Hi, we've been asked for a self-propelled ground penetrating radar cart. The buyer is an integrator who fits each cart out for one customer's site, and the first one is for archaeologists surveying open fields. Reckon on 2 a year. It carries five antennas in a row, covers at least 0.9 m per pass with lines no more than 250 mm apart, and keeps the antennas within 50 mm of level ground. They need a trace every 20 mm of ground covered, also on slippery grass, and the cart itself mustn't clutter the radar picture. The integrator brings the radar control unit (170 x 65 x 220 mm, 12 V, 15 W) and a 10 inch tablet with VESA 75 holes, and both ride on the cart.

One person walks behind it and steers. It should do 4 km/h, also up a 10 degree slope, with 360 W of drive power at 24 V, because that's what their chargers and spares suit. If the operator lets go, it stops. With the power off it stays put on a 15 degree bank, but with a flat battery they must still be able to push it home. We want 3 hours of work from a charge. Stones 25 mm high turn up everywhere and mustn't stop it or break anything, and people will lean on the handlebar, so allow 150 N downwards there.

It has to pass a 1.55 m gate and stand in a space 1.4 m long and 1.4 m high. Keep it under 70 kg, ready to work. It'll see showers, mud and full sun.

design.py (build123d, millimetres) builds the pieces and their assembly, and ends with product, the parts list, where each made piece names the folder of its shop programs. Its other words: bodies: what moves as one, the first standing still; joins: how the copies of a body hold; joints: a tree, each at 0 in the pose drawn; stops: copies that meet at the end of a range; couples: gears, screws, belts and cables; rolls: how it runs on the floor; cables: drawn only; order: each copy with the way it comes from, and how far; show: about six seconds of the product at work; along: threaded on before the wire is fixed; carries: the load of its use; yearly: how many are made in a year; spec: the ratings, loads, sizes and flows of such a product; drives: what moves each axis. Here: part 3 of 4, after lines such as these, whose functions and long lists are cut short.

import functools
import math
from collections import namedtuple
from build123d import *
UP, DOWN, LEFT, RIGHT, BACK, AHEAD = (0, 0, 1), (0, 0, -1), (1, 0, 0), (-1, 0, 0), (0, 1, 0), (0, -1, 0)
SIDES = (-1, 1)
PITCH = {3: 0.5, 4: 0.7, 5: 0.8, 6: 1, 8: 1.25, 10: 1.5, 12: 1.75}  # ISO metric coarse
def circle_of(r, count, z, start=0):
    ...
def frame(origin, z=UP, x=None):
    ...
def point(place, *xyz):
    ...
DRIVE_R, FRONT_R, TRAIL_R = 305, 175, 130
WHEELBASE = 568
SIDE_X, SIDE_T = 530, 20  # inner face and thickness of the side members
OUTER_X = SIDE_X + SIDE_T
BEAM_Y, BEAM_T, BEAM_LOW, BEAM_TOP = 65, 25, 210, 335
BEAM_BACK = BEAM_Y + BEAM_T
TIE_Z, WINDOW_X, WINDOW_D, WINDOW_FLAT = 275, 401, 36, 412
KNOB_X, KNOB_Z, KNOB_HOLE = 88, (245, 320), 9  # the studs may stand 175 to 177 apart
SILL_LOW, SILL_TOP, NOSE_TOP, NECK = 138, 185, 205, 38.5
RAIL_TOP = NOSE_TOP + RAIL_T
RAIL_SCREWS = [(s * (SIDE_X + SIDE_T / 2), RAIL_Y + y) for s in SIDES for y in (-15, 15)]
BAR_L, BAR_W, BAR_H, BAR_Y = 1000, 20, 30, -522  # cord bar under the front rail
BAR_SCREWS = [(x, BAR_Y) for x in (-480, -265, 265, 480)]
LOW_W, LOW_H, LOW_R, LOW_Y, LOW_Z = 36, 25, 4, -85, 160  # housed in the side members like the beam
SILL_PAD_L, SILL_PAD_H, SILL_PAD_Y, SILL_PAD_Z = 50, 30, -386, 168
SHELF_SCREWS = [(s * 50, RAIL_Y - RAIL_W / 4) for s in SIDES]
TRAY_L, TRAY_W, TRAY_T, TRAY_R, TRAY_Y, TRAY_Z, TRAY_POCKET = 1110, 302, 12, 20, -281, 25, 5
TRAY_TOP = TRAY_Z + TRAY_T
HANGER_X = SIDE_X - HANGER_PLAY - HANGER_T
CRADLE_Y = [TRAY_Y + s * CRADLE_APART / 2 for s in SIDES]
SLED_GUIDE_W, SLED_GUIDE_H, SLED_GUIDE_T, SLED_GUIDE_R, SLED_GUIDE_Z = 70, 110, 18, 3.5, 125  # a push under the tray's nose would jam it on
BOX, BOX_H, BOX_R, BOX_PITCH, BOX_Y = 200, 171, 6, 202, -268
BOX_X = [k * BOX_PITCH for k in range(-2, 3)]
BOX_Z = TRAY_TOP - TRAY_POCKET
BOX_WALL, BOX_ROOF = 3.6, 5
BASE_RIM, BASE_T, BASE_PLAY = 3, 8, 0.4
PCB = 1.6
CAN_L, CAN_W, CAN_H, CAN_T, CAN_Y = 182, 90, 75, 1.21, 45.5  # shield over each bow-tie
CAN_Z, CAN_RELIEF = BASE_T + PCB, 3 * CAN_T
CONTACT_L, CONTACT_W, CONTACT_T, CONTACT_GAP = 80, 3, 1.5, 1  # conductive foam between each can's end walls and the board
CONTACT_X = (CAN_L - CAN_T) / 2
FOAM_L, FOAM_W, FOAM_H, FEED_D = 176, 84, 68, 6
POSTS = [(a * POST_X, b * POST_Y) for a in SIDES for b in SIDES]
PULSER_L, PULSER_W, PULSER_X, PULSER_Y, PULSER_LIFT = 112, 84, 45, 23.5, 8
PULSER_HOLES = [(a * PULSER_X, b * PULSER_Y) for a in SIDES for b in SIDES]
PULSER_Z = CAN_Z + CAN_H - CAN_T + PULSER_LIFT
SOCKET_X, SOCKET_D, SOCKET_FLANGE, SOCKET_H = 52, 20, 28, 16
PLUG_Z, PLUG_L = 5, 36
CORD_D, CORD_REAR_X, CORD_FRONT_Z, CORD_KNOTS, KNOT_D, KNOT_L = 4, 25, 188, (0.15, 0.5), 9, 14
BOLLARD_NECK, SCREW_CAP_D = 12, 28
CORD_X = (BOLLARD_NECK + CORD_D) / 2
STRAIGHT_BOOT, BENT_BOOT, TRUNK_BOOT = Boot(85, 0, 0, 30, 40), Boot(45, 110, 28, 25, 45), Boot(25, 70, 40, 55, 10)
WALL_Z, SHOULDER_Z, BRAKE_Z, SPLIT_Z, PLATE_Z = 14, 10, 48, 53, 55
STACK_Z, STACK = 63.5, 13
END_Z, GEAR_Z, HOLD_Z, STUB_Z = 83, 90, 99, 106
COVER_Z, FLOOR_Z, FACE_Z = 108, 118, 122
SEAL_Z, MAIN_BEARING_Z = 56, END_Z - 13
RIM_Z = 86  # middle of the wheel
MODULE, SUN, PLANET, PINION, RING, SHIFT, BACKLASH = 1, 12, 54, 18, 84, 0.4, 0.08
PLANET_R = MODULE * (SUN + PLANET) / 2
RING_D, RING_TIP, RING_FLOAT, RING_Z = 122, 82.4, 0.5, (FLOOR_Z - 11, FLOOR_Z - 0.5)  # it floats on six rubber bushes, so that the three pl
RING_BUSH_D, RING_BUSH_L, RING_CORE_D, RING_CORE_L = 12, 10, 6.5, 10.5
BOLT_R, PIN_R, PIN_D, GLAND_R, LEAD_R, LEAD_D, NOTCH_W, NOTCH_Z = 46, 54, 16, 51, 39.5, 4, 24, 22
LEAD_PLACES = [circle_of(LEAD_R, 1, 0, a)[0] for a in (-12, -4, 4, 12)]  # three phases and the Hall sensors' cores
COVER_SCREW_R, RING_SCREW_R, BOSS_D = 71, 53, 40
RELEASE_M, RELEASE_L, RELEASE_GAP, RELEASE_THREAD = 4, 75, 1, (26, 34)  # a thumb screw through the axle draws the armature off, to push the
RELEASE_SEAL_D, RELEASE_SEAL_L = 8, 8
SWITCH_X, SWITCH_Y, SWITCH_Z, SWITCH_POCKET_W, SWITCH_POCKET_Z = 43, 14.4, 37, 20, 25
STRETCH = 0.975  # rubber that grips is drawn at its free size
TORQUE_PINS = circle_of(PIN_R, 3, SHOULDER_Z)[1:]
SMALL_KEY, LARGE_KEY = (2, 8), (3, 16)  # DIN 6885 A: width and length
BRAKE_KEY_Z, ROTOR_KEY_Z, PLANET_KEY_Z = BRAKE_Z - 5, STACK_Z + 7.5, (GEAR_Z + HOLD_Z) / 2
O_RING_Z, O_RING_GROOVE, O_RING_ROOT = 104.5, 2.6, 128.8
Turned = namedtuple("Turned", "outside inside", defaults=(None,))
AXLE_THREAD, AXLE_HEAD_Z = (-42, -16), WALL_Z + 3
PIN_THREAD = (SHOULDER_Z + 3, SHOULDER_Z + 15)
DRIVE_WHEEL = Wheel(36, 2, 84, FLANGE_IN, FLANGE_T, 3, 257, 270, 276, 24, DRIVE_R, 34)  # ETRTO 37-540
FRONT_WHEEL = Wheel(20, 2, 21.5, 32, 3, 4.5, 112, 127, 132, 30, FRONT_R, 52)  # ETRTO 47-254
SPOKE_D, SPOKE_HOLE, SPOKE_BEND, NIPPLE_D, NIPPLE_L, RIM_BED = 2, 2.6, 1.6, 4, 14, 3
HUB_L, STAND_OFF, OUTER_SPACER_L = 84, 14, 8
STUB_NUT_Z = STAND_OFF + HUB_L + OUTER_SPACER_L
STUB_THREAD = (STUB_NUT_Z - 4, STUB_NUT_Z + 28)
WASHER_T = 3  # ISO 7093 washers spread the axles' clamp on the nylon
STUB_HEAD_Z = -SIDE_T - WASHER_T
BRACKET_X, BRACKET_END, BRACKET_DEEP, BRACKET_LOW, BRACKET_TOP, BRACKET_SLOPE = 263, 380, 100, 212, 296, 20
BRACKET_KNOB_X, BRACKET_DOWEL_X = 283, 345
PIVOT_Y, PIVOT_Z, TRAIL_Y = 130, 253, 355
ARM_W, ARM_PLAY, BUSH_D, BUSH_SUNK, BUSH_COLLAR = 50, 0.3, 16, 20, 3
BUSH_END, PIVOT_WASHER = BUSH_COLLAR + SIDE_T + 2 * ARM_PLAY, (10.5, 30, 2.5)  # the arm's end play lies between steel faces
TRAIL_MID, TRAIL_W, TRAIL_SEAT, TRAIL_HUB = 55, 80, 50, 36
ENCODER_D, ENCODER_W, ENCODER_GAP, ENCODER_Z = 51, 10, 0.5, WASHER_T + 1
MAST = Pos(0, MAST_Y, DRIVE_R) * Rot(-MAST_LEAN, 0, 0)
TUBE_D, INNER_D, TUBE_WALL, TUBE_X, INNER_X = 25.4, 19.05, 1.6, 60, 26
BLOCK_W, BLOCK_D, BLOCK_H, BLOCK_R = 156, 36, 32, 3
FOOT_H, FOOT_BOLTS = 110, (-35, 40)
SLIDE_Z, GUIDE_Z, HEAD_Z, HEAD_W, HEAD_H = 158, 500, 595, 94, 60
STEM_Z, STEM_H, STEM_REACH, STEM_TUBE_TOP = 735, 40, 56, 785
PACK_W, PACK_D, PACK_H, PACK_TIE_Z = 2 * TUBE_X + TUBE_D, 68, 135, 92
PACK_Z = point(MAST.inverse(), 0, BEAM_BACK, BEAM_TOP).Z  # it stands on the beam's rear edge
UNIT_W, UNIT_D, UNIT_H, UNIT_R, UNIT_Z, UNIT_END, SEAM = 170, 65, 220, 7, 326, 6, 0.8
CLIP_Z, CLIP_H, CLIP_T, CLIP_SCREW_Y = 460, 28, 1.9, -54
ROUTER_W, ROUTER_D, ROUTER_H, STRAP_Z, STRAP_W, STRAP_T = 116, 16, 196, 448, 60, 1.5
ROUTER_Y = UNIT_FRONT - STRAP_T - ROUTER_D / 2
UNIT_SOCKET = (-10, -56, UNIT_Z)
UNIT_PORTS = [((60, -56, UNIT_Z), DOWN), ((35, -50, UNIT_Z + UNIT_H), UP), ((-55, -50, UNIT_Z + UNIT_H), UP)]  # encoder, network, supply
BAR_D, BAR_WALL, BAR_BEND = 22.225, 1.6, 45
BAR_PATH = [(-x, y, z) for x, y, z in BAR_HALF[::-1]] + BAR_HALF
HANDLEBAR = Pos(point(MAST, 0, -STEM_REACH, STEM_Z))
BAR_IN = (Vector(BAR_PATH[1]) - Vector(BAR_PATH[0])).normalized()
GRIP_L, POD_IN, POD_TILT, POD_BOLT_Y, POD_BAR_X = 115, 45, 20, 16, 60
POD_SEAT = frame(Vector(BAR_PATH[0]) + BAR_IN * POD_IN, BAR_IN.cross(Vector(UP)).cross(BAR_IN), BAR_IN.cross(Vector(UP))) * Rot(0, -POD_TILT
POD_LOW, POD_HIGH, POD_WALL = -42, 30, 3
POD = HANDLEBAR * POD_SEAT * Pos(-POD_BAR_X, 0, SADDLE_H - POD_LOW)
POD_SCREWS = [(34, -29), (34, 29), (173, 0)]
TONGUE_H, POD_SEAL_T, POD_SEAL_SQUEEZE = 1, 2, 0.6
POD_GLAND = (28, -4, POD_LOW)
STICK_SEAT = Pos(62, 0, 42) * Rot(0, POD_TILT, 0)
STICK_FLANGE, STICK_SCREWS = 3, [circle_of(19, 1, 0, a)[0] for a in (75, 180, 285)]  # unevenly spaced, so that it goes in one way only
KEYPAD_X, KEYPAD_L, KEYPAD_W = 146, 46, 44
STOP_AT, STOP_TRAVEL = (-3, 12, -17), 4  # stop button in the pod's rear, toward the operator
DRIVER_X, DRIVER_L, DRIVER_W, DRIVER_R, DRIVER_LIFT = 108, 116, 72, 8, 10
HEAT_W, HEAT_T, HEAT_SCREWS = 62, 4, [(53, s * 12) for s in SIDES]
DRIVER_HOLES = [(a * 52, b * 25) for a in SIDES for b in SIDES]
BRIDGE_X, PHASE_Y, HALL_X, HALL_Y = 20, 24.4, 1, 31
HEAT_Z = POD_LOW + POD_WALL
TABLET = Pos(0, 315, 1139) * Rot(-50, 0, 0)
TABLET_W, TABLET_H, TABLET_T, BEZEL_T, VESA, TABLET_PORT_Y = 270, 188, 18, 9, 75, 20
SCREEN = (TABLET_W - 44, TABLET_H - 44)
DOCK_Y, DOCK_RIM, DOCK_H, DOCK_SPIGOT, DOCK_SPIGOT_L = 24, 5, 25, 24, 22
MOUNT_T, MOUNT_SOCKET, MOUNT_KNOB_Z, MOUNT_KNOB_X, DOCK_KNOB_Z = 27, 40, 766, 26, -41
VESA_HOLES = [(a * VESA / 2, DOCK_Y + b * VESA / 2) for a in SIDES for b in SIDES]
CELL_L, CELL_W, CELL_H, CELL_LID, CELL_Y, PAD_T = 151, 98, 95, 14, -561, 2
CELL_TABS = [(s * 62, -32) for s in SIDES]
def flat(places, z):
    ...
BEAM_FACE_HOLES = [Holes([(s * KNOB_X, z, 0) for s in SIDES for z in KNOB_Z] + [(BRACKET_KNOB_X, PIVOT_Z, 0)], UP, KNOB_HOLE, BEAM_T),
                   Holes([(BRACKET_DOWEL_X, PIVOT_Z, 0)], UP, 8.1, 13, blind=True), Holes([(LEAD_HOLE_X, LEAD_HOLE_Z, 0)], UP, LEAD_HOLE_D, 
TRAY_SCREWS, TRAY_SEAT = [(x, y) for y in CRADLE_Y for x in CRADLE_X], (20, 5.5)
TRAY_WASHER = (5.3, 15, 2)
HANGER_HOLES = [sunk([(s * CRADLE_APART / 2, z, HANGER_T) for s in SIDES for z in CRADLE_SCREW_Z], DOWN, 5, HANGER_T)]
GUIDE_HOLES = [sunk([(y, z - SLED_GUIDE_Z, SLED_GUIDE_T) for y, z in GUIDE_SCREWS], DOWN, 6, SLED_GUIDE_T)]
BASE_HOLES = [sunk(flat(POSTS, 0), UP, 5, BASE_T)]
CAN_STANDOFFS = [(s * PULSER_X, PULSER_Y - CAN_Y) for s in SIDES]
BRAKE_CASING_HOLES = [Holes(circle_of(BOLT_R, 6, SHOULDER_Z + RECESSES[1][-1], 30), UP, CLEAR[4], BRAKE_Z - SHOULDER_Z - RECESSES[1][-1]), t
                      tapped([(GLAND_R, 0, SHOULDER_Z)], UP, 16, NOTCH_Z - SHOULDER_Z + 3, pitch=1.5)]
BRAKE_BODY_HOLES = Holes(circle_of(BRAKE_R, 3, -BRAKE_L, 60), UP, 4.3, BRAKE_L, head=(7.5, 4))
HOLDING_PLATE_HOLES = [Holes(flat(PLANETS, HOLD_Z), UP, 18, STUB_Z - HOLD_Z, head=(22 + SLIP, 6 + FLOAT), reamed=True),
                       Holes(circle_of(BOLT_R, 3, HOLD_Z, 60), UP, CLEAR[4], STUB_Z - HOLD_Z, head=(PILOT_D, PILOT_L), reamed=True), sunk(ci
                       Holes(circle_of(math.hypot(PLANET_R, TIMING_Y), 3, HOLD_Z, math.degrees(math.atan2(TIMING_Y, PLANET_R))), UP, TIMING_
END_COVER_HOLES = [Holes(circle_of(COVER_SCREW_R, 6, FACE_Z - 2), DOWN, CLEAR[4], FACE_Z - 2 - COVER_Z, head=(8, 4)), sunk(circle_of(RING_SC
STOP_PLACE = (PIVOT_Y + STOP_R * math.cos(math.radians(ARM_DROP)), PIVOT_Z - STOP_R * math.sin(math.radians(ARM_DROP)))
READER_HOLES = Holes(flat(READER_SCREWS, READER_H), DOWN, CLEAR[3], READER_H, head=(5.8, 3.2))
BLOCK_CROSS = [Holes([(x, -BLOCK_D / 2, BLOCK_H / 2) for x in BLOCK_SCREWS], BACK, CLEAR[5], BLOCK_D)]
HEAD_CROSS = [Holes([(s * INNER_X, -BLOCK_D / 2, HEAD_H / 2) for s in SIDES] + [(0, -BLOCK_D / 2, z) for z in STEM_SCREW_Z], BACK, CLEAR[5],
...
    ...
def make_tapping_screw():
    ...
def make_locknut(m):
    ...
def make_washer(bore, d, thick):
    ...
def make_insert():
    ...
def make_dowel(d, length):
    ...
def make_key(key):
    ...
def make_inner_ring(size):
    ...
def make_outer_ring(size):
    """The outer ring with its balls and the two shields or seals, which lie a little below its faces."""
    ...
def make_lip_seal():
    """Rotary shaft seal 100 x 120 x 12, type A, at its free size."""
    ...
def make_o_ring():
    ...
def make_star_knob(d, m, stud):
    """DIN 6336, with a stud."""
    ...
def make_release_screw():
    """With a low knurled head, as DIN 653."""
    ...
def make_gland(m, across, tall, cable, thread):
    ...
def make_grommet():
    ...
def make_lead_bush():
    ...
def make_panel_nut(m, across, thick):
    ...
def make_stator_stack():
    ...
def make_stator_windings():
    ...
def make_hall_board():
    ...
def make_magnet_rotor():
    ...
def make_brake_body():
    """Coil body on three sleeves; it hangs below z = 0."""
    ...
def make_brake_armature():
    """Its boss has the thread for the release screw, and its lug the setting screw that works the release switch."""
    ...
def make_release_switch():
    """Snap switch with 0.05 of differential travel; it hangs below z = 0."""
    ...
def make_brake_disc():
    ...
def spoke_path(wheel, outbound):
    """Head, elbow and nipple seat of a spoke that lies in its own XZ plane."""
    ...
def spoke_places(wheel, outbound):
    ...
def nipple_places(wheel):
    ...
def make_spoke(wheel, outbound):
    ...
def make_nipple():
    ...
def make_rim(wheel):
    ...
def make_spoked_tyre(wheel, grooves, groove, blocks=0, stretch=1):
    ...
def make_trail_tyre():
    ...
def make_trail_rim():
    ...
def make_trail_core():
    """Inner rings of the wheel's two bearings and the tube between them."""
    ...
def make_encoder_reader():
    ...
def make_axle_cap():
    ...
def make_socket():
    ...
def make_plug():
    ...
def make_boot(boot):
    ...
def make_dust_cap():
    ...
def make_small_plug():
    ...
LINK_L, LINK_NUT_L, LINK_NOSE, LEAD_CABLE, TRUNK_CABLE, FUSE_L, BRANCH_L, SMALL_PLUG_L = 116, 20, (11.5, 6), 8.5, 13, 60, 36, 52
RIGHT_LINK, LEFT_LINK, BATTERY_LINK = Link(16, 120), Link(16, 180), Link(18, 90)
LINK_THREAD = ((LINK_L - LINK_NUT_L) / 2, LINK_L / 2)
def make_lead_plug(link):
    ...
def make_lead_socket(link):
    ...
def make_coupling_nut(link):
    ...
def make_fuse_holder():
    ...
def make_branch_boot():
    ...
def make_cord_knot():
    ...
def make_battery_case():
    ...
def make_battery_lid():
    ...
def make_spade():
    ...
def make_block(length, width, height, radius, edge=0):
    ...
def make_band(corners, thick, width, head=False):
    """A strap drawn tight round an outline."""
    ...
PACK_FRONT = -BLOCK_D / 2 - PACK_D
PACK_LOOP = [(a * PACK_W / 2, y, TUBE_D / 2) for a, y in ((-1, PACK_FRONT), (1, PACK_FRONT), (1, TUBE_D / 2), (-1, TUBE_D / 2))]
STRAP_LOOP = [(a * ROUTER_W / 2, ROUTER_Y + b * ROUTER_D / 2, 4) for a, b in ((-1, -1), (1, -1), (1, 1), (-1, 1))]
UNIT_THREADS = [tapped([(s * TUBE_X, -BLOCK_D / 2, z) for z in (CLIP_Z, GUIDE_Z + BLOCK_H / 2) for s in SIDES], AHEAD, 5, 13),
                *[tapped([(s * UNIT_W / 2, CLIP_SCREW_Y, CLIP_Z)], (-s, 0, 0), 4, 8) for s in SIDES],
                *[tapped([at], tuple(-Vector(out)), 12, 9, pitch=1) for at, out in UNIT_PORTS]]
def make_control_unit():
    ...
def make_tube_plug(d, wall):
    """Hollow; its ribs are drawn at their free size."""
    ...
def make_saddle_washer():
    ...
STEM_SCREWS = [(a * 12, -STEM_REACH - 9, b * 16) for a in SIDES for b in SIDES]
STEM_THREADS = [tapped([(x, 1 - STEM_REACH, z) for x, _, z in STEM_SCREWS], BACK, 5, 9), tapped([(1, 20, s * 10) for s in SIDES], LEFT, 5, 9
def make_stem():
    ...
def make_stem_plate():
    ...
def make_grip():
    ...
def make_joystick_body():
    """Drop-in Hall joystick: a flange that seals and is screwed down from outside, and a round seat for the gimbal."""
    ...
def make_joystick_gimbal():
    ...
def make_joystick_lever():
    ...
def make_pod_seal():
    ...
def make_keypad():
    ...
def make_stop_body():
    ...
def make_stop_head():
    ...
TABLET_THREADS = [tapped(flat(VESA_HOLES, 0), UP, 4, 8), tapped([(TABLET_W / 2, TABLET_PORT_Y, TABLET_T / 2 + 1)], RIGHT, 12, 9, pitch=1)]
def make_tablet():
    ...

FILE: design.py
def make_tablet_bezel():
    with BuildPart() as bezel:
        extrude(rounded_plate(TABLET_W, TABLET_H, 12, TABLET_T), BEZEL_T)
        chamfer(bezel.edges().group_by(Axis.Z)[-1], 2)
        extrude(rounded_plate(*SCREEN, 2, TABLET_T), BEZEL_T, mode=Mode.SUBTRACT)
    return bezel.part


def make_screen_gasket():
    with BuildPart() as gasket:
        extrude(rounded_plate(*SCREEN, 2, TABLET_T), BEZEL_T - 3)
        extrude(rounded_plate(SCREEN[0] - 12, SCREEN[1] - 12, 2, TABLET_T), 1, mode=Mode.SUBTRACT)
        extrude(rounded_plate(SCREEN[0] - 3, SCREEN[1] - 3, 1, TABLET_T + 1), BEZEL_T, mode=Mode.SUBTRACT)
    return gasket.part


def make_stylus():
    return turned_piece(Turned([(1.5, -70), (8, -60), (8, 0, 2)]))


# ---- Places
ACROSS = frame((0, 0, 0), LEFT, BACK)  # for plates that are drawn in y and z
HUBS = [frame((s * OUTER_X, 0, DRIVE_R), (s, 0, 0), UP) for s in SIDES]
ROTORS = [hub * Rot(0, 0, 180 / SUN) for hub in HUBS]
PLANET_AXES = [hub * Rot(0, 0, 120 * k) * Pos(PLANET_R, 0, 0) for hub in HUBS for k in range(3)]
DRIVE_WHEELS = [hub * Pos(0, 0, RIM_Z) for hub in HUBS]
ARM = frame((BRACKET_END + BUSH_COLLAR + ARM_PLAY + SIDE_T, TRAIL_Y, TRAIL_R), LEFT, (0, TRAIL_Y - PIVOT_Y, TRAIL_R - PIVOT_Z))
PIVOT = frame((BRACKET_END, PIVOT_Y, PIVOT_Z), LEFT)
STUBS = [frame((s * OUTER_X, -WHEELBASE, FRONT_R), (s, 0, 0), (0, -1, 0)) for s in SIDES] + [ARM]
FRONT_WHEELS = [stub * Pos(0, 0, STAND_OFF + HUB_L / 2) for stub in STUBS[:2]]
HANGERS = [frame((s * HANGER_X, TRAY_Y, TRAY_TOP), (s, 0, 0), (0, s, 0)) for s in SIDES]
GUIDES = [frame((s * SIDE_X, TRAY_Y, SLED_GUIDE_Z), (-s, 0, 0), (0, -s, 0)) for s in SIDES]
SWITCHES = [hub * Pos(SWITCH_X, SWITCH_Y, SWITCH_Z) for hub in HUBS]
RELEASES = [hub * frame((0, 0, AXLE_THREAD[0] - RELEASE_GAP), DOWN) for hub in HUBS]
BOXES = [Pos(x, BOX_Y, BOX_Z) for x in BOX_X]
CANS = [box * Rot(0, 0, a) * Pos(0, CAN_Y, CAN_Z) for box in BOXES for a in (0, 180)]
SOCKETS = [box * Pos(s * SOCKET_X, 0, BOX_H) for box in BOXES for s in SIDES]
PLUGS = [socket * Pos(0, 0, PLUG_Z) for socket in SOCKETS[1:]] + [MAST * frame(UNIT_SOCKET, DOWN, BACK) * Pos(0, 0, PLUG_Z)]
BOOTS = [BENT_BOOT, BENT_BOOT, STRAIGHT_BOOT, STRAIGHT_BOOT, STRAIGHT_BOOT, BENT_BOOT, STRAIGHT_BOOT, BENT_BOOT, BENT_BOOT, TRUNK_BOOT]
LOOSE_CAPS = [box * frame((*at, BOX_H + 14), DOWN) for box, at in zip(BOXES, [(-36, 42)] + [(-27, -50)] * 4)]
CORD_LID = BOX_Z + BOX_H + CORD_D / 2
CORD_STRAND = [(CORD_REAR_X, LOW_Y + LOW_W / 2 + KNOT_L, LOW_Z), (CORD_REAR_X, LOW_Y - LOW_W / 2 - 3, LOW_Z), (CORD_REAR_X - 4, BOX_Y + BOX / 2 + 1, CORD_LID), (CORD_X, BOX_Y + 10, CORD_LID),
               (CORD_X, BOX_Y - BOX / 2 - 2, CORD_LID), (CORD_X, BAR_Y + BAR_W / 2 + 5, CORD_FRONT_Z), (CORD_X, BAR_Y - BAR_W / 2 - 2.6, CORD_FRONT_Z)]
CORD_FRONT = Edge.make_line(*CORD_STRAND[4:6])
KNOTS = [*[frame(CORD_FRONT @ part, CORD_FRONT % part) for part in CORD_KNOTS], *[frame((s * CORD_REAR_X, LOW_Y + (LOW_W + KNOT_L) / 2, LOW_Z), BACK) for s in SIDES]]  # two set its length, two hold its ends
SMALL_PLUGS = [MAST * frame(at, out) for at, out in UNIT_PORTS] + [TABLET * frame(TABLET_THREADS[1].places[0], LEFT)]
STEM = MAST * Pos(0, 0, STEM_Z)
STICK = POD * STICK_SEAT
STOP = POD * frame(STOP_AT, RIGHT, BACK)
HEAT = POD * Pos(DRIVER_X, 0, HEAT_Z)
CELL = Pos(0, CELL_Y, RAIL_TOP + PAD_T)
SPADES = [CELL * frame((x - math.copysign(3, x), y, CELL_H + 4), UP, (-x, 0, 0)) for x, y in CELL_TABS]
LINKS = [frame((-211, 160, 458), (0.1, 0, -1)), frame((-196, 135, 462), (0.62, -0.36, -0.62)), frame((-168, 182, 462), (0.82, 0.16, -0.55))]  # right motor, battery, left motor
BRANCH = frame((-215, 226, 578), (0, -0.6, -0.8))
FUSE = frame((-30, -522, 348), (0, 1, 1))
TETHER = point(TABLET, -55, TABLET_H / 2, TABLET_T / 2)
STYLUS = Pos(TETHER.X, TETHER.Y + 5, 775)


def on(places, shape, *inner):
    """A copy of the shape at each inner place (or just one) on each of the places."""
    return [place * at * shape for place in places for at in inner or [Location()]]


def heads(holes):
    """Where the heads of the screws in a hole pattern bear."""
    return [frame(Vector(p) + Vector(holes.along) * (holes.head[1] if holes.head else 0), -Vector(holes.along)) for p in holes.places]


def keyed(key, d, z):
    return frame((key_floor(key, d), 0, z), LEFT, UP)


def at_z(z):
    return Pos(0, 0, z)


if __name__ == "__main__":
    screw = functools.cache(make_screw)
    inner_ring, outer_ring = functools.cache(make_inner_ring), functools.cache(make_outer_ring)
    small_bearings = [at * at_z(GEAR_Z - 6) for at in PLANET_AXES] + [at * at_z(PLATE_Z - 6) for at in ROTORS]
    large_washer, tapping_screw = make_washer(13, 37, WASHER_T), make_tapping_screw()
    nipple, cap = make_nipple(), make_dust_cap()
    assembly = Compound(children=[
        Pos(-SIDE_X, 0, 0) * ACROSS * make_right_side_member(),  # Right side member-1
        Pos(SIDE_X, 0, 0) * ACROSS * make_left_side_member(),  # Left side member-1
        frame((0, BEAM_BACK, 0), AHEAD, LEFT) * make_rear_beam(),  # Rear beam-1
        *on([frame((s * OUTER_X, BEAM_Y + BEAM_T / 2, TIE_Z), (s, 0, 0)) for s in SIDES], make_washer(13, 24, 2.5)),  # Tie washer
        *on([frame((s * (OUTER_X + 2.5), BEAM_Y + BEAM_T / 2, TIE_Z), (s, 0, 0)) for s in SIDES], screw("ISO4017", 12, 160)),  # Tie bolt
        *on([frame((s * WINDOW_FLAT, BEAM_Y + BEAM_T / 2, TIE_Z), (-s, 0, 0), BACK) for s in SIDES], make_tie_nut()),  # Tie nut
        at_z(NOSE_TOP) * make_front_rail(),  # Front rail-1
        *on([Pos(x, y, RAIL_TOP) for x, y in RAIL_SCREWS + BAR_SCREWS + SHELF_SCREWS], screw("ISO10642", 6, 30)),  # Rail screw
        Pos(0, BAR_Y, NOSE_TOP - BAR_H) * make_cord_bar(),  # Cord bar-1
        at_z(NOSE_TOP) * make_battery_shelf(),  # Battery shelf-1
        Pos(0, LOW_Y, LOW_Z) * make_low_rail(),  # Low rail-1
        *on([frame((s * OUTER_X, LOW_Y, LOW_Z), (s, 0, 0)) for s in SIDES], screw("ISO10642", 8, 40)),  # Low rail screw
        frame((SIDE_X, SILL_PAD_Y, SILL_PAD_Z), RIGHT, AHEAD) * make_block(SILL_PAD_L, SILL_PAD_H, PAD_T, 1),  # Sill pad-1
        # sled
        *on(GUIDES, make_sled_guide()),  # Sled guide
        *on(GUIDES, screw("ISO10642", 6, 30), *heads(GUIDE_HOLES[0])),  # Guide screw
        at_z(TRAY_Z) * make_tray(),  # Tray-1
        *on([Pos(0, y, TRAY_TOP) for y in CRADLE_Y], make_cradle_rail()),  # Cradle rail
        *on(HANGERS, make_hanger()),  # Hanger
        *on([frame((x, y, TRAY_Z + TRAY_SEAT[1]), DOWN) for x, y in TRAY_SCREWS], make_washer(*TRAY_WASHER)),  # Tray washer
        *on([frame((x, y, TRAY_Z + TRAY_SEAT[1] - TRAY_WASHER[2]), DOWN) for x, y in TRAY_SCREWS], screw("ISO7380", 5, 25)),  # Tray screw
        *on(HANGERS, screw("ISO10642", 5, 30), *heads(HANGER_HOLES[0])),  # Hanger screw
        # antennas
        *on(BOXES, make_antenna_base()),  # Antenna base
        *on(BOXES, make_antenna_gasket(), at_z(BASE_RIM)),  # Antenna gasket
        *on(BOXES, make_element_board(), at_z(BASE_T)),  # Element board
        *on(CANS, make_block(CONTACT_W, CONTACT_L, CONTACT_T, 0.5), *[Pos(s * CONTACT_X, 0, 0) for s in SIDES]),  # Can contact
        *on(CANS, make_shield_can()),  # Shield can
        *on(CANS, make_grommet(), at_z(CAN_H)),  # Feed grommet
        *on(CANS, make_absorber(), at_z(CAN_H - CAN_T - FOAM_H)),  # Absorber
        *on(CANS, make_washer(3, 4.2, PULSER_LIFT), *[Pos(x, y, CAN_H - CAN_T) for x, y in CAN_STANDOFFS]),  # Can standoff
        *on(BOXES, make_antenna_post(), *[Pos(x, y, CAN_Z) for x, y in POSTS]),  # Antenna post
        *on(BOXES, screw("ISO10642", 5, 20), *heads(BASE_HOLES[0])),  # Base screw
        *on(BOXES, make_pulser_board(), at_z(PULSER_Z)),  # Pulser board
        *on(BOXES, screw("ISO4762", 3, 6), *[Pos(x, y, PULSER_Z + PCB) for x, y in PULSER_HOLES]),  # Pulser screw
        *on(BOXES, make_antenna_cover()),  # Antenna cover
        *on(BOXES, screw("ISO10642", 5, 20), *[Pos(x, y, BOX_H) for x, y in POSTS]),  # Lid screw
        *on(BOXES[:1], turned_piece(Turned([(SCREW_CAP_D, 0), (SCREW_CAP_D, 0.8, 0.4)])), *[Pos(x, y, BOX_H) for x, y in POSTS]),  # Screw cap
        *on(BOXES, make_bollard(), at_z(BOX_H)),  # Bollard
        *on(BOXES, screw("ISO4762", 4, 12), frame((0, 0, BOX_H - BOX_ROOF), DOWN)),  # Bollard screw
        *on(SOCKETS, make_socket()),  # Antenna socket
        *on(SOCKETS, make_panel_nut(SOCKET_D, 26, 5), at_z(-BOX_ROOF - 5)),  # Socket nut
        *on(PLUGS, make_plug()),  # Antenna plug
        *on([p for p, b in zip(PLUGS, BOOTS) if b == BENT_BOOT], make_boot(BENT_BOOT), at_z(PLUG_L)),  # Bent boot
        *on([p for p, b in zip(PLUGS, BOOTS) if b == STRAIGHT_BOOT], make_boot(STRAIGHT_BOOT), at_z(PLUG_L)),  # Straight boot
        PLUGS[-1] * at_z(PLUG_L) * make_boot(TRUNK_BOOT),  # Trunk boot-1
        SOCKETS[0] * at_z(PLUG_Z) * cap,  # End cap-1
        *on(LOOSE_CAPS, cap),  # Dust cap
        *on([Pos(x, 0, 0) for x in BOX_X], make_cord_knot(), *KNOTS),  # Cord knot
        # hub motors
        *on(HUBS, make_collar()),  # Collar
        *on(HUBS, make_drive_axle()),  # Drive axle
        *on(HUBS, make_washer(RELEASE_M - 0.6, RELEASE_SEAL_D + 0.2, RELEASE_SEAL_L), at_z(AXLE_HEAD_Z - RELEASE_SEAL_L)),  # Release seal
        *on(RELEASES, make_release_screw()),  # Release screw
        *on(HUBS, large_washer, at_z(STUB_HEAD_Z)),  # Axle washer
        *on(HUBS, make_locknut(12), frame((0, 0, STUB_HEAD_Z), DOWN)),  # Axle nut
        *on(HUBS, make_brake_casing()),  # Brake casing
        *on(HUBS, make_torque_pin(), *[Pos(x, y, 0) for x, y, _ in TORQUE_PINS]),  # Torque pin
        *on(HUBS, make_gland(16, 19, 24, LEAD_CABLE + 0.5, 8), frame((GLAND_R, 0, SHOULDER_Z), DOWN, BACK)),  # Motor gland
        *on(HUBS, screw("ISO4762", 4, 40), *heads(BRAKE_CASING_HOLES[0])),  # Casing screw
        *on(HUBS, make_bearing_plate()),  # Bearing plate
        *on(HUBS, make_lead_bush(), *[Pos(p) for p in LEAD_PLACES]),  # Lead bush
        *on(HUBS, make_brake_body(), at_z(BRAKE_Z)),  # Brake body
        *on(HUBS, make_brake_armature(), at_z(BRAKE_Z)),  # Brake armature
        *on(SWITCHES, make_release_switch()),  # Release switch
        *on(ROTORS, make_brake_disc(), at_z(BRAKE_Z)),  # Brake disc
        *on([hub * at_z(BRAKE_Z) for hub in HUBS], screw("ISO4762", 4, 35), *heads(BRAKE_BODY_HOLES)),  # Brake screw
        *on(HUBS, make_motor_casing()),  # Motor casing
        *on(HUBS, make_stator_stack(), at_z(STACK_Z)),  # Stator stack
        *on(HUBS, make_stator_windings(), at_z(STACK_Z)),  # Stator windings
        *on(HUBS, make_hall_board(), at_z(STACK_Z)),  # Hall board
        *on(ROTORS, make_magnet_rotor(), at_z(STACK_Z)),  # Magnet rotor
        *on(ROTORS, make_rotor_hub()),  # Rotor hub
        *on(ROTORS, make_rotor_spacer()),  # Rotor spacer
        *on(ROTORS, make_rotor_shaft()),  # Rotor shaft
        *on(ROTORS, make_key(LARGE_KEY), keyed(LARGE_KEY, 10, ROTOR_KEY_Z)),  # Rotor key
        *on(ROTORS, make_key(SMALL_KEY), keyed(SMALL_KEY, 8, BRAKE_KEY_Z)),  # Brake key
        *on(ROTORS, inner_ring("6900"), at_z(END_Z)),  # Rotor bearing inner
        *on(ROTORS, outer_ring("6900"), at_z(END_Z)),  # Rotor bearing outer
        *on(small_bearings, inner_ring("698")),  # Small bearing inner
        *on(small_bearings, outer_ring("698")),  # Small bearing outer
        *on(PLANET_AXES, inner_ring("6900"), at_z(HOLD_Z)),  # Planet bearing inner
        *on(PLANET_AXES, outer_ring("6900"), at_z(HOLD_Z)),  # Planet bearing outer
        *on(PLANET_AXES, make_planet_shaft()),  # Planet shaft
        *on(PLANET_AXES, make_planet_wheel()),  # Planet wheel
        *on(PLANET_AXES, make_key(SMALL_KEY), keyed(SMALL_KEY, 8, PLANET_KEY_Z)),  # Planet key
        *on(HUBS, make_gear_post(), *[Pos(p) for p in circle_of(BOLT_R, 3, 0, 60)]),  # Gear post
        *on(HUBS, make_holding_plate()),  # Holding plate
        *on(HUBS, screw("ISO10642", 4, 25), *heads(HOLDING_PLATE_HOLES[2])),  # Post screw
        *on(HUBS, make_hub_shell()),  # Hub shell
        *on(HUBS, make_lip_seal(), at_z(SEAL_Z)),  # Lip seal
        *on(HUBS, inner_ring("61820"), at_z(MAIN_BEARING_Z)),  # Main bearing inner
        *on(HUBS, outer_ring("61820"), at_z(MAIN_BEARING_Z)),  # Main bearing outer
        *on(HUBS, make_end_cover()),  # End cover
        *on(HUBS, make_ring_gear()),  # Ring gear
        *on(HUBS, make_washer(RING_CORE_D, RING_BUSH_D + 0.2, RING_BUSH_L), *[Pos(p) for p in circle_of(RING_SCREW_R, 6, RING_Z[1] - RING_BUSH_L)]),  # Ring bush
        *on(HUBS, make_washer(4, RING_CORE_D, RING_CORE_L), *[Pos(p) for p in circle_of(RING_SCREW_R, 6, FLOOR_Z - RING_CORE_L)]),  # Ring bush core
        *on(HUBS, screw("ISO10642", 4, 12), *heads(END_COVER_HOLES[1])),  # Ring screw
        *on(HUBS, inner_ring("6002"), at_z(COVER_Z)),  # Stub bearing inner
        *on(HUBS, outer_ring("6002"), at_z(COVER_Z)),  # Stub bearing outer
        *on(HUBS, make_o_ring(), at_z(O_RING_Z)),  # Cover O-ring
        *on(HUBS, screw("ISO4762", 4, 16), *heads(END_COVER_HOLES[0])),  # Cover screw
        *on(DRIVE_WHEELS, make_rim(DRIVE_WHEEL)),  # Drive rim
        *on(DRIVE_WHEELS, make_spoked_tyre(DRIVE_WHEEL, (8, 25, 43), (1.5, 1.2))),  # Drive tyre
        *on(DRIVE_WHEELS, make_spoke(DRIVE_WHEEL, True), *spoke_places(DRIVE_WHEEL, True)),  # Outer drive spoke
        *on(DRIVE_WHEELS, make_spoke(DRIVE_WHEEL, False), *spoke_places(DRIVE_WHEEL, False)),  # Inner drive spoke
        *on(DRIVE_WHEELS, nipple, *nipple_places(DRIVE_WHEEL)),  # Drive nipple
        # front wheels
        *on(STUBS, make_stub_axle()),  # Stub axle
        *on([stub * at_z(STUB_HEAD_Z) for stub in STUBS] + [ARM], large_washer),  # Stub washer
        *on(STUBS[:2], make_axle_spacer(), frame((0, 0, STAND_OFF), DOWN)),  # Axle spacer
        *on(STUBS, make_outer_spacer(), at_z(STAND_OFF + HUB_L)),  # Outer spacer
        *on(STUBS, make_locknut(12), at_z(STUB_NUT_Z)),  # Stub nut
        *on(STUBS, make_axle_cap(), at_z(STUB_THREAD[1] - 12)),  # Axle cap
        *on(FRONT_WHEELS, make_front_hub()),  # Front hub
        *on(FRONT_WHEELS, make_inner_spacer(), at_z(8 - HUB_L / 2)),  # Inner spacer
        *on(FRONT_WHEELS, inner_ring("6001"), at_z(-HUB_L / 2), at_z(HUB_L / 2 - 8)),  # Front bearing inner
        *on(FRONT_WHEELS, outer_ring("6001"), at_z(-HUB_L / 2), at_z(HUB_L / 2 - 8)),  # Front bearing outer
        *on(FRONT_WHEELS, make_rim(FRONT_WHEEL)),  # Front rim
        *on(FRONT_WHEELS, make_spoked_tyre(FRONT_WHEEL, (16, 46), (4, 2.5), 48, STRETCH)),  # Front tyre
        *on(FRONT_WHEELS, make_spoke(FRONT_WHEEL, True), *spoke_places(FRONT_WHEEL, True)),  # Outer front spoke
        *on(FRONT_WHEELS, make_spoke(FRONT_WHEEL, False), *spoke_places(FRONT_WHEEL, False)),  # Inner front spoke
        *on(FRONT_WHEELS, nipple, *nipple_places(FRONT_WHEEL)),  # Front nipple
        # measuring wheel
        make_arm_bracket(),  # Arm bracket-1
        frame((BRACKET_DOWEL_X, BEAM_BACK - 12, PIVOT_Z), BACK) * make_dowel(8, 24),  # Bracket dowel-1
        frame((BRACKET_END, *STOP_PLACE), LEFT) * screw("ISO4762", 10, 25),  # Stop screw-1
        PIVOT * make_arm_bush(),  # Arm bush-1
        *on([PIVOT], make_washer(*PIVOT_WASHER), at_z(BUSH_END), frame((0, 0, BRACKET_X - BRACKET_END), DOWN)),  # Pivot washer
        PIVOT * at_z(BUSH_END + PIVOT_WASHER[2]) * screw("ISO4017", 10, 160),  # Pivot screw-1
        PIVOT * frame((0, 0, BRACKET_X - BRACKET_END - PIVOT_WASHER[2]), DOWN) * make_locknut(10),  # Pivot nut-1
        ARM * make_trailing_arm(),  # Trailing arm-1
        ARM * make_trail_core(),  # Measuring wheel core-1
        ARM * make_trail_rim(),  # Measuring wheel rim-1
        ARM * at_z(TRAIL_MID) * make_trail_tyre(),  # Measuring tyre-1
        ARM * at_z(ENCODER_Z) * make_washer(TRAIL_HUB, ENCODER_D, ENCODER_W),  # Encoder ring-1
        ARM * make_encoder_reader(),  # Encoder reader-1
        *on([ARM], screw("ISO4762", 3, 20), *heads(READER_HOLES)),  # Reader screw
        # mast
        *on([Pos(s * KNOB_X - SIDE_T / 2, 0, 0) * ACROSS for s in SIDES], make_mast_cheek()),  # Mast cheek
        *on([frame((x, BEAM_Y, z), AHEAD) for x, z, _ in BEAM_FACE_HOLES[0].places], make_star_knob(40, 8, 45)),  # Beam knob
        MAST * make_mast_foot(),  # Mast foot-1
        *on([MAST], make_washer(8.4, 16, 1.6), *[frame((s * (KNOB_X + SIDE_T / 2), 0, FOOT_BOLTS[0]), (s, 0, 0)) for s in SIDES]),  # Foot washer
        *on([MAST], screw("ISO4017", 8, 70), *[frame((s * (KNOB_X + SIDE_T / 2 + 1.6), 0, FOOT_BOLTS[0]), (s, 0, 0)) for s in SIDES]),  # Foot bolt
        *on([MAST], make_star_knob(40, 8, 70), *[frame((s * (KNOB_X + SIDE_T / 2), 0, FOOT_BOLTS[1]), (s, 0, 0)) for s in SIDES]),  # Foot knob
        *on([MAST], make_outer_tube(), *[Pos(s * TUBE_X, 0, 0) for s in SIDES]),  # Outer tube
        *on([MAST], make_tube_plug(TUBE_D, TUBE_WALL), *[frame((s * TUBE_X, 0, z), out) for z, out in ((OUTER_TUBE.low, DOWN), (OUTER_TUBE.high, UP)) for s in SIDES]),  # Tube plug
        *on([MAST], make_inner_tube(), *[Pos(s * INNER_X, 0, 0) for s in SIDES]),  # Inner tube
        MAST * make_stem_tube(),  # Stem tube-1
        *on([MAST], make_mast_block(), at_z(SLIDE_Z), at_z(GUIDE_Z)),  # Mast block
        MAST * at_z(HEAD_Z) * make_head_block(),  # Head block-1
        *on([MAST * at_z(z) * at for z, holes in ((SLIDE_Z, BLOCK_CROSS), (HEAD_Z, HEAD_CROSS)) for at in heads(holes[0])], screw("ISO4762", 5, 45)),  # Block screw
        *on([MAST * at_z(z) * at for z, holes in ((SLIDE_Z, BLOCK_CROSS), (HEAD_Z, HEAD_CROSS)) for at in heads(holes[0])], make_locknut(5), frame((0, 0, -BLOCK_D), DOWN)),  # Block nut
        MAST * Pos(0, PACK_FRONT + PACK_D / 2, PACK_Z) * make_block(PACK_W, PACK_D, PACK_H, TUBE_D / 2, 6),  # Drive battery-1
        MAST * at_z(PACK_TIE_Z) * make_band(PACK_LOOP, 1.3, 4.8, True),  # Battery tie-1
        MAST * make_control_unit(),  # Control unit-1
        MAST * Pos(0, -BLOCK_D / 2, CLIP_Z) * make_unit_clip(),  # Unit clip-1
        *on([MAST], screw("ISO7380", 4, 8), *[Pos(0, -BLOCK_D / 2, CLIP_Z) * heads(h)[0] for h in CLIP_HOLES[1:]]),  # Clip screw
        *on([MAST], make_saddle_washer(), *[Pos(s * TUBE_X, 0, CLIP_Z) * Rot(0, 0, a) for a in (0, 180) for s in SIDES]),  # Saddle washer
        *on([MAST], screw("ISO4762", 5, 45), *[frame((s * TUBE_X, y, z), BACK) for y, z in ((BLOCK_D / 2 - CLIP_T, CLIP_Z), (BLOCK_D / 2, GUIDE_Z + BLOCK_H / 2)) for s in SIDES]),  # Unit screw
        MAST * Pos(0, ROUTER_Y, UNIT_Z + (UNIT_H - ROUTER_H) / 2) * make_block(ROUTER_W, ROUTER_D, ROUTER_H, 4, 3),  # Router-1
        MAST * at_z(STRAP_Z) * make_band(STRAP_LOOP, STRAP_T, STRAP_W),  # Router strap-1
        *on(SMALL_PLUGS, make_small_plug()),  # Small plug
        # handlebar, pod and tablet
        STEM * make_stem(),  # Stem-1
        STEM * make_stem_plate(),  # Stem plate-1
        *on([STEM], screw("ISO4762", 5, 18), *[frame(p, AHEAD) for p in STEM_SCREWS], *[frame((-10, 20, s * 10), RIGHT) for s in SIDES]),  # Stem screw
        HANDLEBAR * make_handlebar(),  # Handlebar-1
        HANDLEBAR * frame(BAR_PATH[-1], Vector(BAR_PATH[-1]) - Vector(BAR_PATH[-2])) * make_grip(),  # Grip-1
        HANDLEBAR * frame(BAR_PATH[0], -BAR_IN) * make_tube_plug(BAR_D, BAR_WALL),  # Bar plug-1
        HANDLEBAR * POD_SEAT * make_pod_saddle(),  # Pod saddle-1
        POD * make_pod_base(),  # Pod base-1
        POD * at_z(TONGUE_H) * make_pod_seal(),  # Pod seal-1
        POD * make_pod_cover(),  # Pod cover-1
        HEAT * make_heat_plate(),  # Heat plate-1
        *on([HEAT], screw("ISO7380", 5, 45), *heads(HEAT_HOLES[1])),  # Pod bolt
        *on([HANDLEBAR * POD_SEAT], make_locknut(5), *[frame((0, s * POD_BOLT_Y, -BAR_D / 2), DOWN) for s in SIDES]),  # Pod nut
        *on([HEAT], screw("ISO7380", 3, 8), *[frame((x, y, -POD_WALL), DOWN) for x, y in HEAT_SCREWS]),  # Heat screw
        *on([HEAT], make_washer(3, 4.2, DRIVER_LIFT), *[Pos(x, y, 0) for x, y in DRIVER_HOLES]),  # Pod standoff
        HEAT * Pos(BRIDGE_X, 0, HEAT_T) * make_block(40, 36, DRIVER_LIFT - HEAT_T, 2),  # Gap filler-1
        HEAT * at_z(DRIVER_LIFT) * make_drive_board(),  # Drive board-1
        *on([HEAT], screw("ISO4762", 3, 6), *[Pos(x, y, DRIVER_LIFT + PCB) for x, y in DRIVER_HOLES]),  # Driver screw

        POD * frame(POD_GLAND, DOWN) * make_gland(20, 24, 26, TRUNK_CABLE + 0.5, 9),  # Pod gland-1
        POD * Pos(POD_GLAND) * at_z(POD_WALL) * Rot(0, 0, 30) * make_panel_nut(20, 26, 5),  # Pod gland nut-1
        *on([POD], tapping_screw, *[frame((x, y, -5), DOWN) for x, y in POD_SCREWS]),  # Pod screw
        STICK * make_joystick_body(),  # Joystick body-1
        STICK * make_joystick_gimbal(),  # Joystick gimbal-1
        STICK * make_joystick_lever(),  # Joystick lever-1
        *on([STICK], tapping_screw, *[Pos(p) for p in flat(STICK_SCREWS, STICK_FLANGE)]),  # Joystick screw
        POD * Pos(KEYPAD_X, 0, POD_HIGH) * make_keypad(),  # Keypad-1
        STOP * make_stop_body(),  # Stop button body-1
        STOP * make_stop_head(),  # Stop button head-1
        STOP * at_z(-POD_WALL - 4) * make_washer(16, 20, 4),  # Stop button nut-1
        TABLET * make_tablet_mount(),  # Tablet mount-1
        *on([TABLET], make_insert(), *[frame(h.places[0], -Vector(h.along)) for h in MOUNT_HOLES]),  # Mount insert
        MAST * frame((-TUBE_D / 2 - 16, 0, MOUNT_KNOB_Z), RIGHT) * make_star_knob(32, 6, 16),  # Mount knob-1
        TABLET * frame((0, DOCK_Y - DOCK_SPIGOT / 2 - 20, DOCK_KNOB_Z), AHEAD) * make_star_knob(32, 6, 20),  # Dock knob-1
        TABLET * make_tablet_dock(),  # Tablet dock-1
        *on([TABLET], screw("ISO4762", 4, 12), *[frame((x, y, -6), DOWN) for x, y in VESA_HOLES]),  # Dock screw
        TABLET * make_tablet(),  # Tablet-1
        TABLET * make_tablet_bezel(),  # Tablet bezel-1
        TABLET * make_screen_gasket(),  # Screen gasket-1
        TABLET * at_z(TABLET_T + 1) * make_block(SCREEN[0] - 2.2, SCREEN[1] - 2.2, BEZEL_T - 4, 1),  # Tablet screen-1
        STYLUS * make_stylus(),  # Stylus-1
        # supply
        Pos(0, CELL_Y - 3, RAIL_TOP) * make_block(CELL_L - 6, CELL_W, PAD_T, 3),  # Battery pad-1
        CELL * make_battery_case(),  # Radar battery-1
        CELL * make_battery_lid(),  # Radar battery lid-1
        SPADES[0] * make_spade(),  # Minus spade-1
        SPADES[1] * make_spade(),  # Plus spade-1
        FUSE * make_fuse_holder(),  # Fuse holder-1
        BRANCH * make_branch_boot(),  # Branch boot-1
        LINKS[0] * make_lead_plug(RIGHT_LINK),  # Lead plug-1
        LINKS[0] * make_lead_socket(RIGHT_LINK),  # Lead socket-1
        LINKS[0] * make_coupling_nut(RIGHT_LINK),  # Coupling nut-1
        LINKS[1] * make_lead_plug(BATTERY_LINK),  # Battery plug-1
        LINKS[1] * make_lead_socket(BATTERY_LINK),  # Battery socket-1
        LINKS[1] * make_coupling_nut(BATTERY_LINK),  # Battery coupling nut-1
        LINKS[2] * make_lead_plug(LEFT_LINK),  # Left lead plug-1
        LINKS[2] * make_lead_socket(LEFT_LINK),  # Left lead socket-1
        LINKS[2] * make_coupling_nut(LEFT_LINK),  # Left coupling nut-1
    ])


# ---- Product
def copies(name, first=1, last=None):
    return [f"{name}-{k}" for k in range(first, (last or first) + 1)]


def share(name, count, k):
    """The copies that belong to the k-th hub, wheel or antenna, which has so many of them."""
    return copies(name, k * count + 1, (k + 1) * count)


def one(name, k=0):
    return f"{name}-{k + 1}"


def xyz(v):
    return [round(c, 4) + 0.0 for c in v]


def made(material, finish, **more):
    return {"material": material, "finish": finish, **more}


def bought(name, material, finish, grams, *threads, **more):
    return {"bought": name, "material": material, "finish": finish, "grams": grams, **({"threads": list(threads)} if threads else {}), **more}


def standard(name, finish="stainless steel"):
    return {"bought": name, "finish": finish}


def thread(male, d, pitch, start, end):
    return {"male": male, "d": d, "pitch": pitch, "from": [0, 0, start], "to": [0, 0, end]}


def threads_of(patterns):
    return [{"male": False, "d": h.d, "pitch": h.pitch, "from": xyz(p), "to": xyz(Vector(p) + Vector(h.along) * h.depth)} for h in patterns if h.pitch for p in h.places]


CREAM, WHITE, BLACK, POD_GREY = "#e8e2d0 plastic", "#f0f0ec plastic", "black plastic", "#2b2d31 plastic"
ALU, SHEET_ALU, GEAR_STEEL, STAINLESS = "aluminium 6061-T6", "aluminium 5052-H32", "case-hardening steel 16MnCr5", "stainless steel 303"
ANODISED = "#111214 anodised aluminium"
MADE = {
    "Right side member": made("PA6", CREAM), "Left side member": made("PA6", CREAM), "Rear beam": made("PA6", CREAM), "Front rail": made("PA6-GF30", WHITE),
    "Cord bar": made("PA6", CREAM), "Battery shelf": made("PA6", CREAM), "Low rail": made("PA6-GF30", CREAM), "Tray": made("HDPE", CREAM), "Cradle rail": made("PA6-GF30", CREAM), "Hanger": made("HDPE", CREAM),
    "Antenna base": made("HDPE", "#d9d5c8 plastic"), "Antenna gasket": made("foam", "black foam"), "Element board": made("FR4", "green"), "Shield can": made(SHEET_ALU, "aluminium"),
    "Absorber": made("foam", "dark grey foam"), "Antenna post": made("acetal (POM)", WHITE), "Pulser board": made("FR4", "green"), "Antenna cover": made("PETG", "#d9d5c8 plastic"), "Bollard": made(ALU, "aluminium"),
    "Collar": made(ALU, "#b3202a anodised aluminium"), "Drive axle": made("alloy steel 42CrMo4", "zinc steel", threads=[thread(True, 12, PITCH[12], *AXLE_THREAD)]),
    "Brake casing": made(ALU, ANODISED, threads=threads_of(BRAKE_CASING_HOLES)), "Torque pin": made("steel C45", "blackened steel", threads=[thread(True, 10, PITCH[10], *PIN_THREAD)]),
    "Bearing plate": made("steel C45", "blackened steel"), "Motor casing": made(ALU, "dark grey anodised aluminium"), "Rotor hub": made("aluminium 7075-T6", "aluminium"), "Rotor shaft": made(GEAR_STEEL, "steel"),
    "Planet shaft": made(GEAR_STEEL, "steel"), "Planet wheel": made(GEAR_STEEL, "steel"), "Gear post": made(STAINLESS, "stainless steel"), "Holding plate": made("aluminium 7075-T6", "aluminium"),
    "Hub shell": made(ALU, ANODISED), "End cover": made(ALU, ANODISED), "Ring gear": made("alloy steel 42CrMo4", "steel"),
    "Stub axle": made("alloy steel 42CrMo4", "zinc steel", threads=[thread(True, 12, PITCH[12], *STUB_THREAD)]), "Axle spacer": made(STAINLESS, "stainless steel"), "Outer spacer": made(STAINLESS, "stainless steel"),
    "Front hub": made(ALU, "aluminium"), "Inner spacer": made(STAINLESS, "stainless steel"),
    "Arm bracket": made("PA6", CREAM), "Arm bush": made(STAINLESS, "stainless steel"), "Trailing arm": made("PA6", CREAM),
    "Mast cheek": made("PA6", CREAM), "Mast foot": made("PA6", CREAM), "Outer tube": made(ALU, "aluminium"), "Inner tube": made(ALU, "aluminium"), "Stem tube": made(ALU, "aluminium"),
    "Mast block": made("PA6", CREAM), "Head block": made("PA6", CREAM), "Unit clip": made(SHEET_ALU, "aluminium"), "Handlebar": made("mild steel S235", "black paint"),
    "Pod saddle": made("ASA", BLACK), "Pod base": made("ASA", POD_GREY), "Pod cover": made("ASA", POD_GREY), "Heat plate": made(ALU, ANODISED), "Drive board": made("FR4", "green"),
    "Tablet mount": made("ASA", BLACK), "Tablet dock": made("ASA", "#55575a plastic"), "Tie nut": made("mild steel S235", "zinc steel"),
    "Sled guide": made("PA6", CREAM), "Rotor spacer": made(STAINLESS, "stainless steel"),
}
MOTOR, BRAKE = "frameless torque motor 85 x 13, bore 51, 1.4 N m, 24 V, Hall sensors", "spring-applied brake 2 N m, 24 V 15 W, 76 across, for an 8 mm shaft, with a central release thread M4 and a release monitoring switch"
MAIN_BEARING, TRAIL_WHEEL = "thin section bearing 100 x 125 x 13, radial, 18.3 kN", "pneumatic wheel 3.00-4, 260 x 80, bore 12, 150 kg"
ENCODER, STOP_BUTTON = "magnetic encoder ring and reader 51, bore 36, 20480 steps", "sealed emergency stop button for a 16 mm hole, twist release, 2 NC, 24 V 3 A"
JOYSTICK, DISPLAY = "two-axis Hall joystick with a sealing flange, 5 V, 0.5 to 4.5 V out, sprung to centre, with an off-centre contact, IP67", "rugged tablet computer 10 inch, with its own battery, VESA 75, IP65"
LEAD_BATTERY, BIKE_STEM = "sealed lead battery 12 V 12 Ah, 151 x 98 x 95", "bicycle stem 25.4 / 22.2, with its face plate"
FRONT_BEARING = "sealed ball bearing 6001-2RS, 12 x 28 x 8"
RING_BUSH = "bonded rubber bush 12 x 10, nbr 50 Shore A, with a steel core tapped M4"
LINK_PARTS = (("Lead plug", "Lead socket", "Coupling nut", RIGHT_LINK, "11 poles"), ("Battery plug", "Battery socket", "Battery coupling nut", BATTERY_LINK, "2 poles"),
              ("Left lead plug", "Left lead socket", "Left coupling nut", LEFT_LINK, "11 poles"))
ROUND_THREAD = (SOCKET_D, 1)


def knob(d, m, stud, finish, grams):
    return bought(f"star knob {d}, M{m}x{stud} stud, DIN 6336", "pa6 with a steel stud", finish, grams, thread(True, m, PITCH[m], 0, -stud))


def connector(plug, socket, nut, link, poles):
    kind = f"M{link.thread}, {poles}, keys at {link.key} degrees, 30 A, IP67"
    return {plug: bought(f"in-line connector plug {kind}", "pa6", BLACK, 22, thread(True, link.thread, 1, *LINK_THREAD)), socket: bought(f"in-line connector socket with coupling nut {kind}", "pa6", BLACK, 22),
            nut: bought(f"in-line connector socket with coupling nut {kind}", "brass", "nickel", 18, thread(False, link.thread, 1, *LINK_THREAD))}


def spoke(wheel, outbound):
    _, elbow, end = spoke_path(wheel, outbound)
    rolled = {"male": True, "d": SPOKE_D, "pitch": 0.454, "from": xyz(end), "to": xyz(end + (elbow - end).normalized() * 10)}  # FG 2.3
    return bought(f"spoke 2 x {round((end - elbow).length)}, stainless", "stainless steel 304", "stainless steel", round((end - elbow).length * 0.026, 1), rolled, flexible=True)


NIPPLE = bought("spoke nipple 2 x 14, nickel-plated brass", "brass", "nickel", 1, thread(False, SPOKE_D, 0.454, 2, 2 - NIPPLE_L))
DUST_CAP = bought("dust cap for circular connector, shell size 14", "aluminium", "#6d6f6a paint", 9, thread(False, *ROUND_THREAD, 0, SOCKET_H - PLUG_Z), inside="red rubber")
LARGE_WASHER = bought("large washer ISO 7093 M12, 13 x 37 x 3", "stainless steel 304", "stainless steel", 22)
BOUGHT = {
    "Tie washer": standard("ISO7089 M12"), "Tie bolt": standard("ISO4017 M12x160"), "Rail screw": standard("ISO10642 M6x30"),
    "Low rail screw": standard("ISO10642 M8x40"), "Tray screw": standard("ISO7380 M5x25"), "Hanger screw": standard("ISO10642 M5x30"), "Guide screw": standard("ISO10642 M6x30"),
    "Sill pad": bought("hook-and-loop pad, self-adhesive, 50 x 30", "pa66", "#3a3733 plastic", 1.3),
    "Tray washer": bought("thick washer DIN 7349 M5, 5.3 x 15 x 2", "stainless steel 304", "stainless steel", 2.4),
    "Can contact": bought("conductive fabric-over-foam gasket 3 x 1.5, with conductive adhesive", "foam", "grey fabric", 0.1), "Screw cap": bought("cover cap 28, self-adhesive", "PVC", "#8d9299 plastic", 0.6),
    "Can standoff": standard("STANDOFF M3x8"), "Base screw": bought("countersunk screw M5 x 20, nylon", "pa66", "natural white nylon", 0.6, thread(True, 5, PITCH[5], -3.1, -20)),
    "Feed grommet": bought("rubber grommet for a 6 mm hole, 6 x 4, 1.5 mm panel", "rubber", "black rubber", 0.25, flexible=True),
    "Lead bush": bought("insulating bush with collar, 4 x 3 x 7, nylon", "pa66", "natural white nylon", 0.06),
    "Pulser screw": standard("ISO4762 M3x6"), "Lid screw": standard("ISO10642 M5x20"), "Bollard screw": standard("ISO4762 M4x12"),
    "Antenna socket": bought("circular connector socket, shell size 14, 19 poles, IP67", "aluminium", "#6d6f6a paint", 22, thread(True, *ROUND_THREAD, PLUG_Z, SOCKET_H), thread(True, *ROUND_THREAD, -12, -2)),
    "Socket nut": bought("panel nut M20 x 1", "brass", "nickel", 8, thread(False, *ROUND_THREAD, 0, 5)),
    "Antenna plug": bought("circular connector plug, shell size 14, 19 poles, IP67", "aluminium", "#6d6f6a paint", 38, thread(False, *ROUND_THREAD, 0, SOCKET_H - PLUG_Z)),
    "Bent boot": bought("shrink boot with ferrite sleeve, bent", "rubber", "black rubber", 70), "Straight boot": bought("shrink boot with ferrite sleeve, straight", "rubber", "black rubber", 70),
    "Trunk boot": bought("shrink boot with ferrite sleeve, short", "rubber", "black rubber", 65), "Dust cap": DUST_CAP,
    "End cap": {**DUST_CAP, "bought": "terminating cap for circular connector, shell size 14, 2 x 120 ohm"},
    "Cord knot": bought("knot in shock cord 4 mm", "rubber", "black rubber", 1),
    "Axle washer": LARGE_WASHER, "Stub washer": LARGE_WASHER, "Axle nut": standard("ISO7040 M12"),
    "Release screw": bought("knurled thumb screw M4 x 75, head 16, stainless", "stainless steel 303", "stainless steel", 12, thread(True, RELEASE_M, PITCH[RELEASE_M], 15 - RELEASE_L, -RELEASE_L)),
    "Release seal": bought("rubber bush 3.4 x 8 x 8, nbr", "rubber", "black rubber", 0.4),
    "Ring bush": bought(RING_BUSH, "rubber", "black rubber", 1), "Ring bush core": bought(RING_BUSH, "mild steel S235", "zinc steel", 1.7, thread(False, 4, PITCH[4], RING_CORE_L, 0)),
    "Motor gland": bought("nylon cable gland M16 x 1.5 with a short thread, for 8.5 mm cable, IP68", "pa6", BLACK, 7, thread(True, 16, 1.5, 0, -8)),
    "Casing screw": standard("ISO4762 M4x40", "blackened steel"), "Brake screw": standard("ISO4762 M4x35", "blackened steel"),
    "Brake body": bought(BRAKE, "mild steel S235", "zinc steel", 471),
    "Brake armature": bought(BRAKE, "mild steel S235", "steel", 147, thread(False, RELEASE_M, PITCH[RELEASE_M], *(z - BRAKE_Z for z in RELEASE_THREAD))),
    "Brake disc": bought(BRAKE, "steel hub, aluminium disc with linings", "black linings", 53), "Release switch": bought(BRAKE, "pa66", BLACK, 0.6),
    "Stator stack": bought(MOTOR, "laminated silicon steel", "steel", 164), "Stator windings": bought(MOTOR, "copper, potted", "copper", 168),
    "Hall board": bought(MOTOR, "glass-epoxy board", "green", 3.5), "Magnet rotor": bought(MOTOR, "steel ring with neodymium magnets", "nickel", 120),
    "Rotor key": bought("parallel key DIN6885 A 3 x 3 x 16, steel C45", "steel C45", "steel", 1.1), "Brake key": bought("parallel key DIN6885 A 2 x 2 x 8, steel C45", "steel C45", "steel", 0.25),
    "Planet key": bought("parallel key DIN6885 A 2 x 2 x 8, steel C45", "steel C45", "steel", 0.25),
    **{f"{name} bearing {ring}": standard(f"BEARING {size}", "steel") for name, size in (("Rotor", 6900), ("Planet", 6900), ("Small", 698), ("Stub", 6002)) for ring in ("inner", "outer")},
    "Front bearing inner": bought(FRONT_BEARING, "bearing steel", "steel", 6), "Front bearing outer": bought(FRONT_BEARING, "bearing steel", "steel", 16),
    "Main bearing inner": bought(MAIN_BEARING, "bearing steel", "ground steel", 127), "Main bearing outer": bought(MAIN_BEARING, "bearing steel", "ground steel", 180),
    "Post screw": standard("ISO10642 M4x25", "blackened steel"), "Ring screw": standard("ISO10642 M4x12", "blackened steel"), "Cover screw": standard("ISO4762 M4x16", "blackened steel"),
    "Lip seal": bought("rotary shaft seal 100 x 120 x 12, type A, nbr", "rubber", "black rubber", 91), "Cover O-ring": standard("ORING 128x2", "black rubber"),
    "Drive rim": bought("wheelchair rim ETRTO 540 x 20, 36 holes", "aluminium 6063-T6", ANODISED, 520),
    "Drive tyre": bought("wheelchair tyre 37-540 with inner tube", "rubber", "#cfc6a8 rubber", 640),
    "Outer drive spoke": spoke(DRIVE_WHEEL, True), "Inner drive spoke": spoke(DRIVE_WHEEL, False), "Drive nipple": NIPPLE,
    "Stub nut": standard("ISO7040 M12"), "Axle cap": bought("thread cap M12, polyethylene", "HDPE", BLACK, 2, thread(False, 12, PITCH[12], 0, 12)),
    "Front rim": bought("bicycle rim ETRTO 254 x 26, 20 holes", "aluminium 6063-T6", "#d8d9d6 paint", 240), "Front tyre": bought("bicycle tyre 47-254 with inner tube", "rubber", "black rubber", 480),
    "Outer front spoke": spoke(FRONT_WHEEL, True), "Inner front spoke": spoke(FRONT_WHEEL, False), "Front nipple": NIPPLE,
    "Bracket dowel": standard("ISO2338 8x24"), "Stop screw": standard("ISO4762 M10x25"), "Pivot screw": standard("ISO4017 M10x160"), "Pivot nut": standard("ISO7040 M10"),
    "Pivot washer": bought("large washer ISO 7093 M10, 10.5 x 30 x 2.5", "stainless steel 304", "stainless steel", 12), "Reader screw": standard("ISO4762 M3x20"),
    "Measuring wheel core": bought(TRAIL_WHEEL, "bearing steel", "steel", 125), "Measuring wheel rim": bought(TRAIL_WHEEL, "mild steel S235", "grey paint", 780),
    "Measuring tyre": bought(TRAIL_WHEEL, "rubber", "black rubber", 1000),
    "Encoder ring": bought(ENCODER, "mild steel S235", "blackened steel", 80), "Encoder reader": bought(ENCODER, "zinc die casting", "zinc", 32),
    "Beam knob": knob(40, 8, 45, BLACK, 39), "Foot knob": knob(40, 8, 70, BLACK, 47), "Mount knob": knob(32, 6, 16, "#a3202c plastic", 14), "Dock knob": knob(32, 6, 20, "#a3202c plastic", 15),
    "Foot washer": standard("ISO7089 M8"), "Foot bolt": standard("ISO4017 M8x70"), "Block screw": standard("ISO4762 M5x45"), "Block nut": standard("ISO7040 M5"),
    "Drive battery": bought("lithium-ion battery pack 24 V 17 Ah, 30 A, with protection board, fuse and thermistor", "cells in shrink film", "#1f66d6 plastic", 2300),
    "Battery tie": bought("cable tie 4.8 x 500, nylon, 220 N", "pa66", "natural white nylon", 3.3, flexible=True),
    "Control unit": bought("multichannel ground radar control unit, 12 V 15 W, IP65", "aluminium case", "black paint", 1300, *threads_of(UNIT_THREADS),
                           {"male": True, "d": SOCKET_D, "pitch": 1, "from": xyz(Vector(UNIT_SOCKET) - (0, 0, PLUG_Z)), "to": xyz(Vector(UNIT_SOCKET) - (0, 0, SOCKET_H))}),
    "Clip screw": standard("ISO7380 M4x8"), "Saddle washer": bought("saddle washer for 25.4 tube, M5, nylon", "pa6", BLACK, 1),
    "Unit screw": standard("ISO4762 M5x45"),
    "Router": bought("wireless router, flat, 12 V 3 W", "ABS", "#36363b plastic", 260), "Router strap": bought("hook-and-loop strap 60 wide, with an adhesive back", "fabric", "#0c0c0d fabric", 18, flexible=True),
    "Small plug": bought("circular connector plug M12 x 1, moulded on, IP67", "pa6", BLACK, 14, thread(True, 12, 1, 0, -8)),
    "Stem": bought(BIKE_STEM, "aluminium", "black paint", 130, *threads_of(STEM_THREADS)), "Stem plate": bought(BIKE_STEM, "aluminium", "black paint", 25), "Stem screw": standard("ISO4762 M5x18"),
    "Grip": bought("handlebar grip 22.2 x 115", "rubber", "black rubber", 45), "Bar plug": bought("ribbed end plug for tube 22.2 x 1.6", "LDPE", BLACK, 1.2, flexible=True),
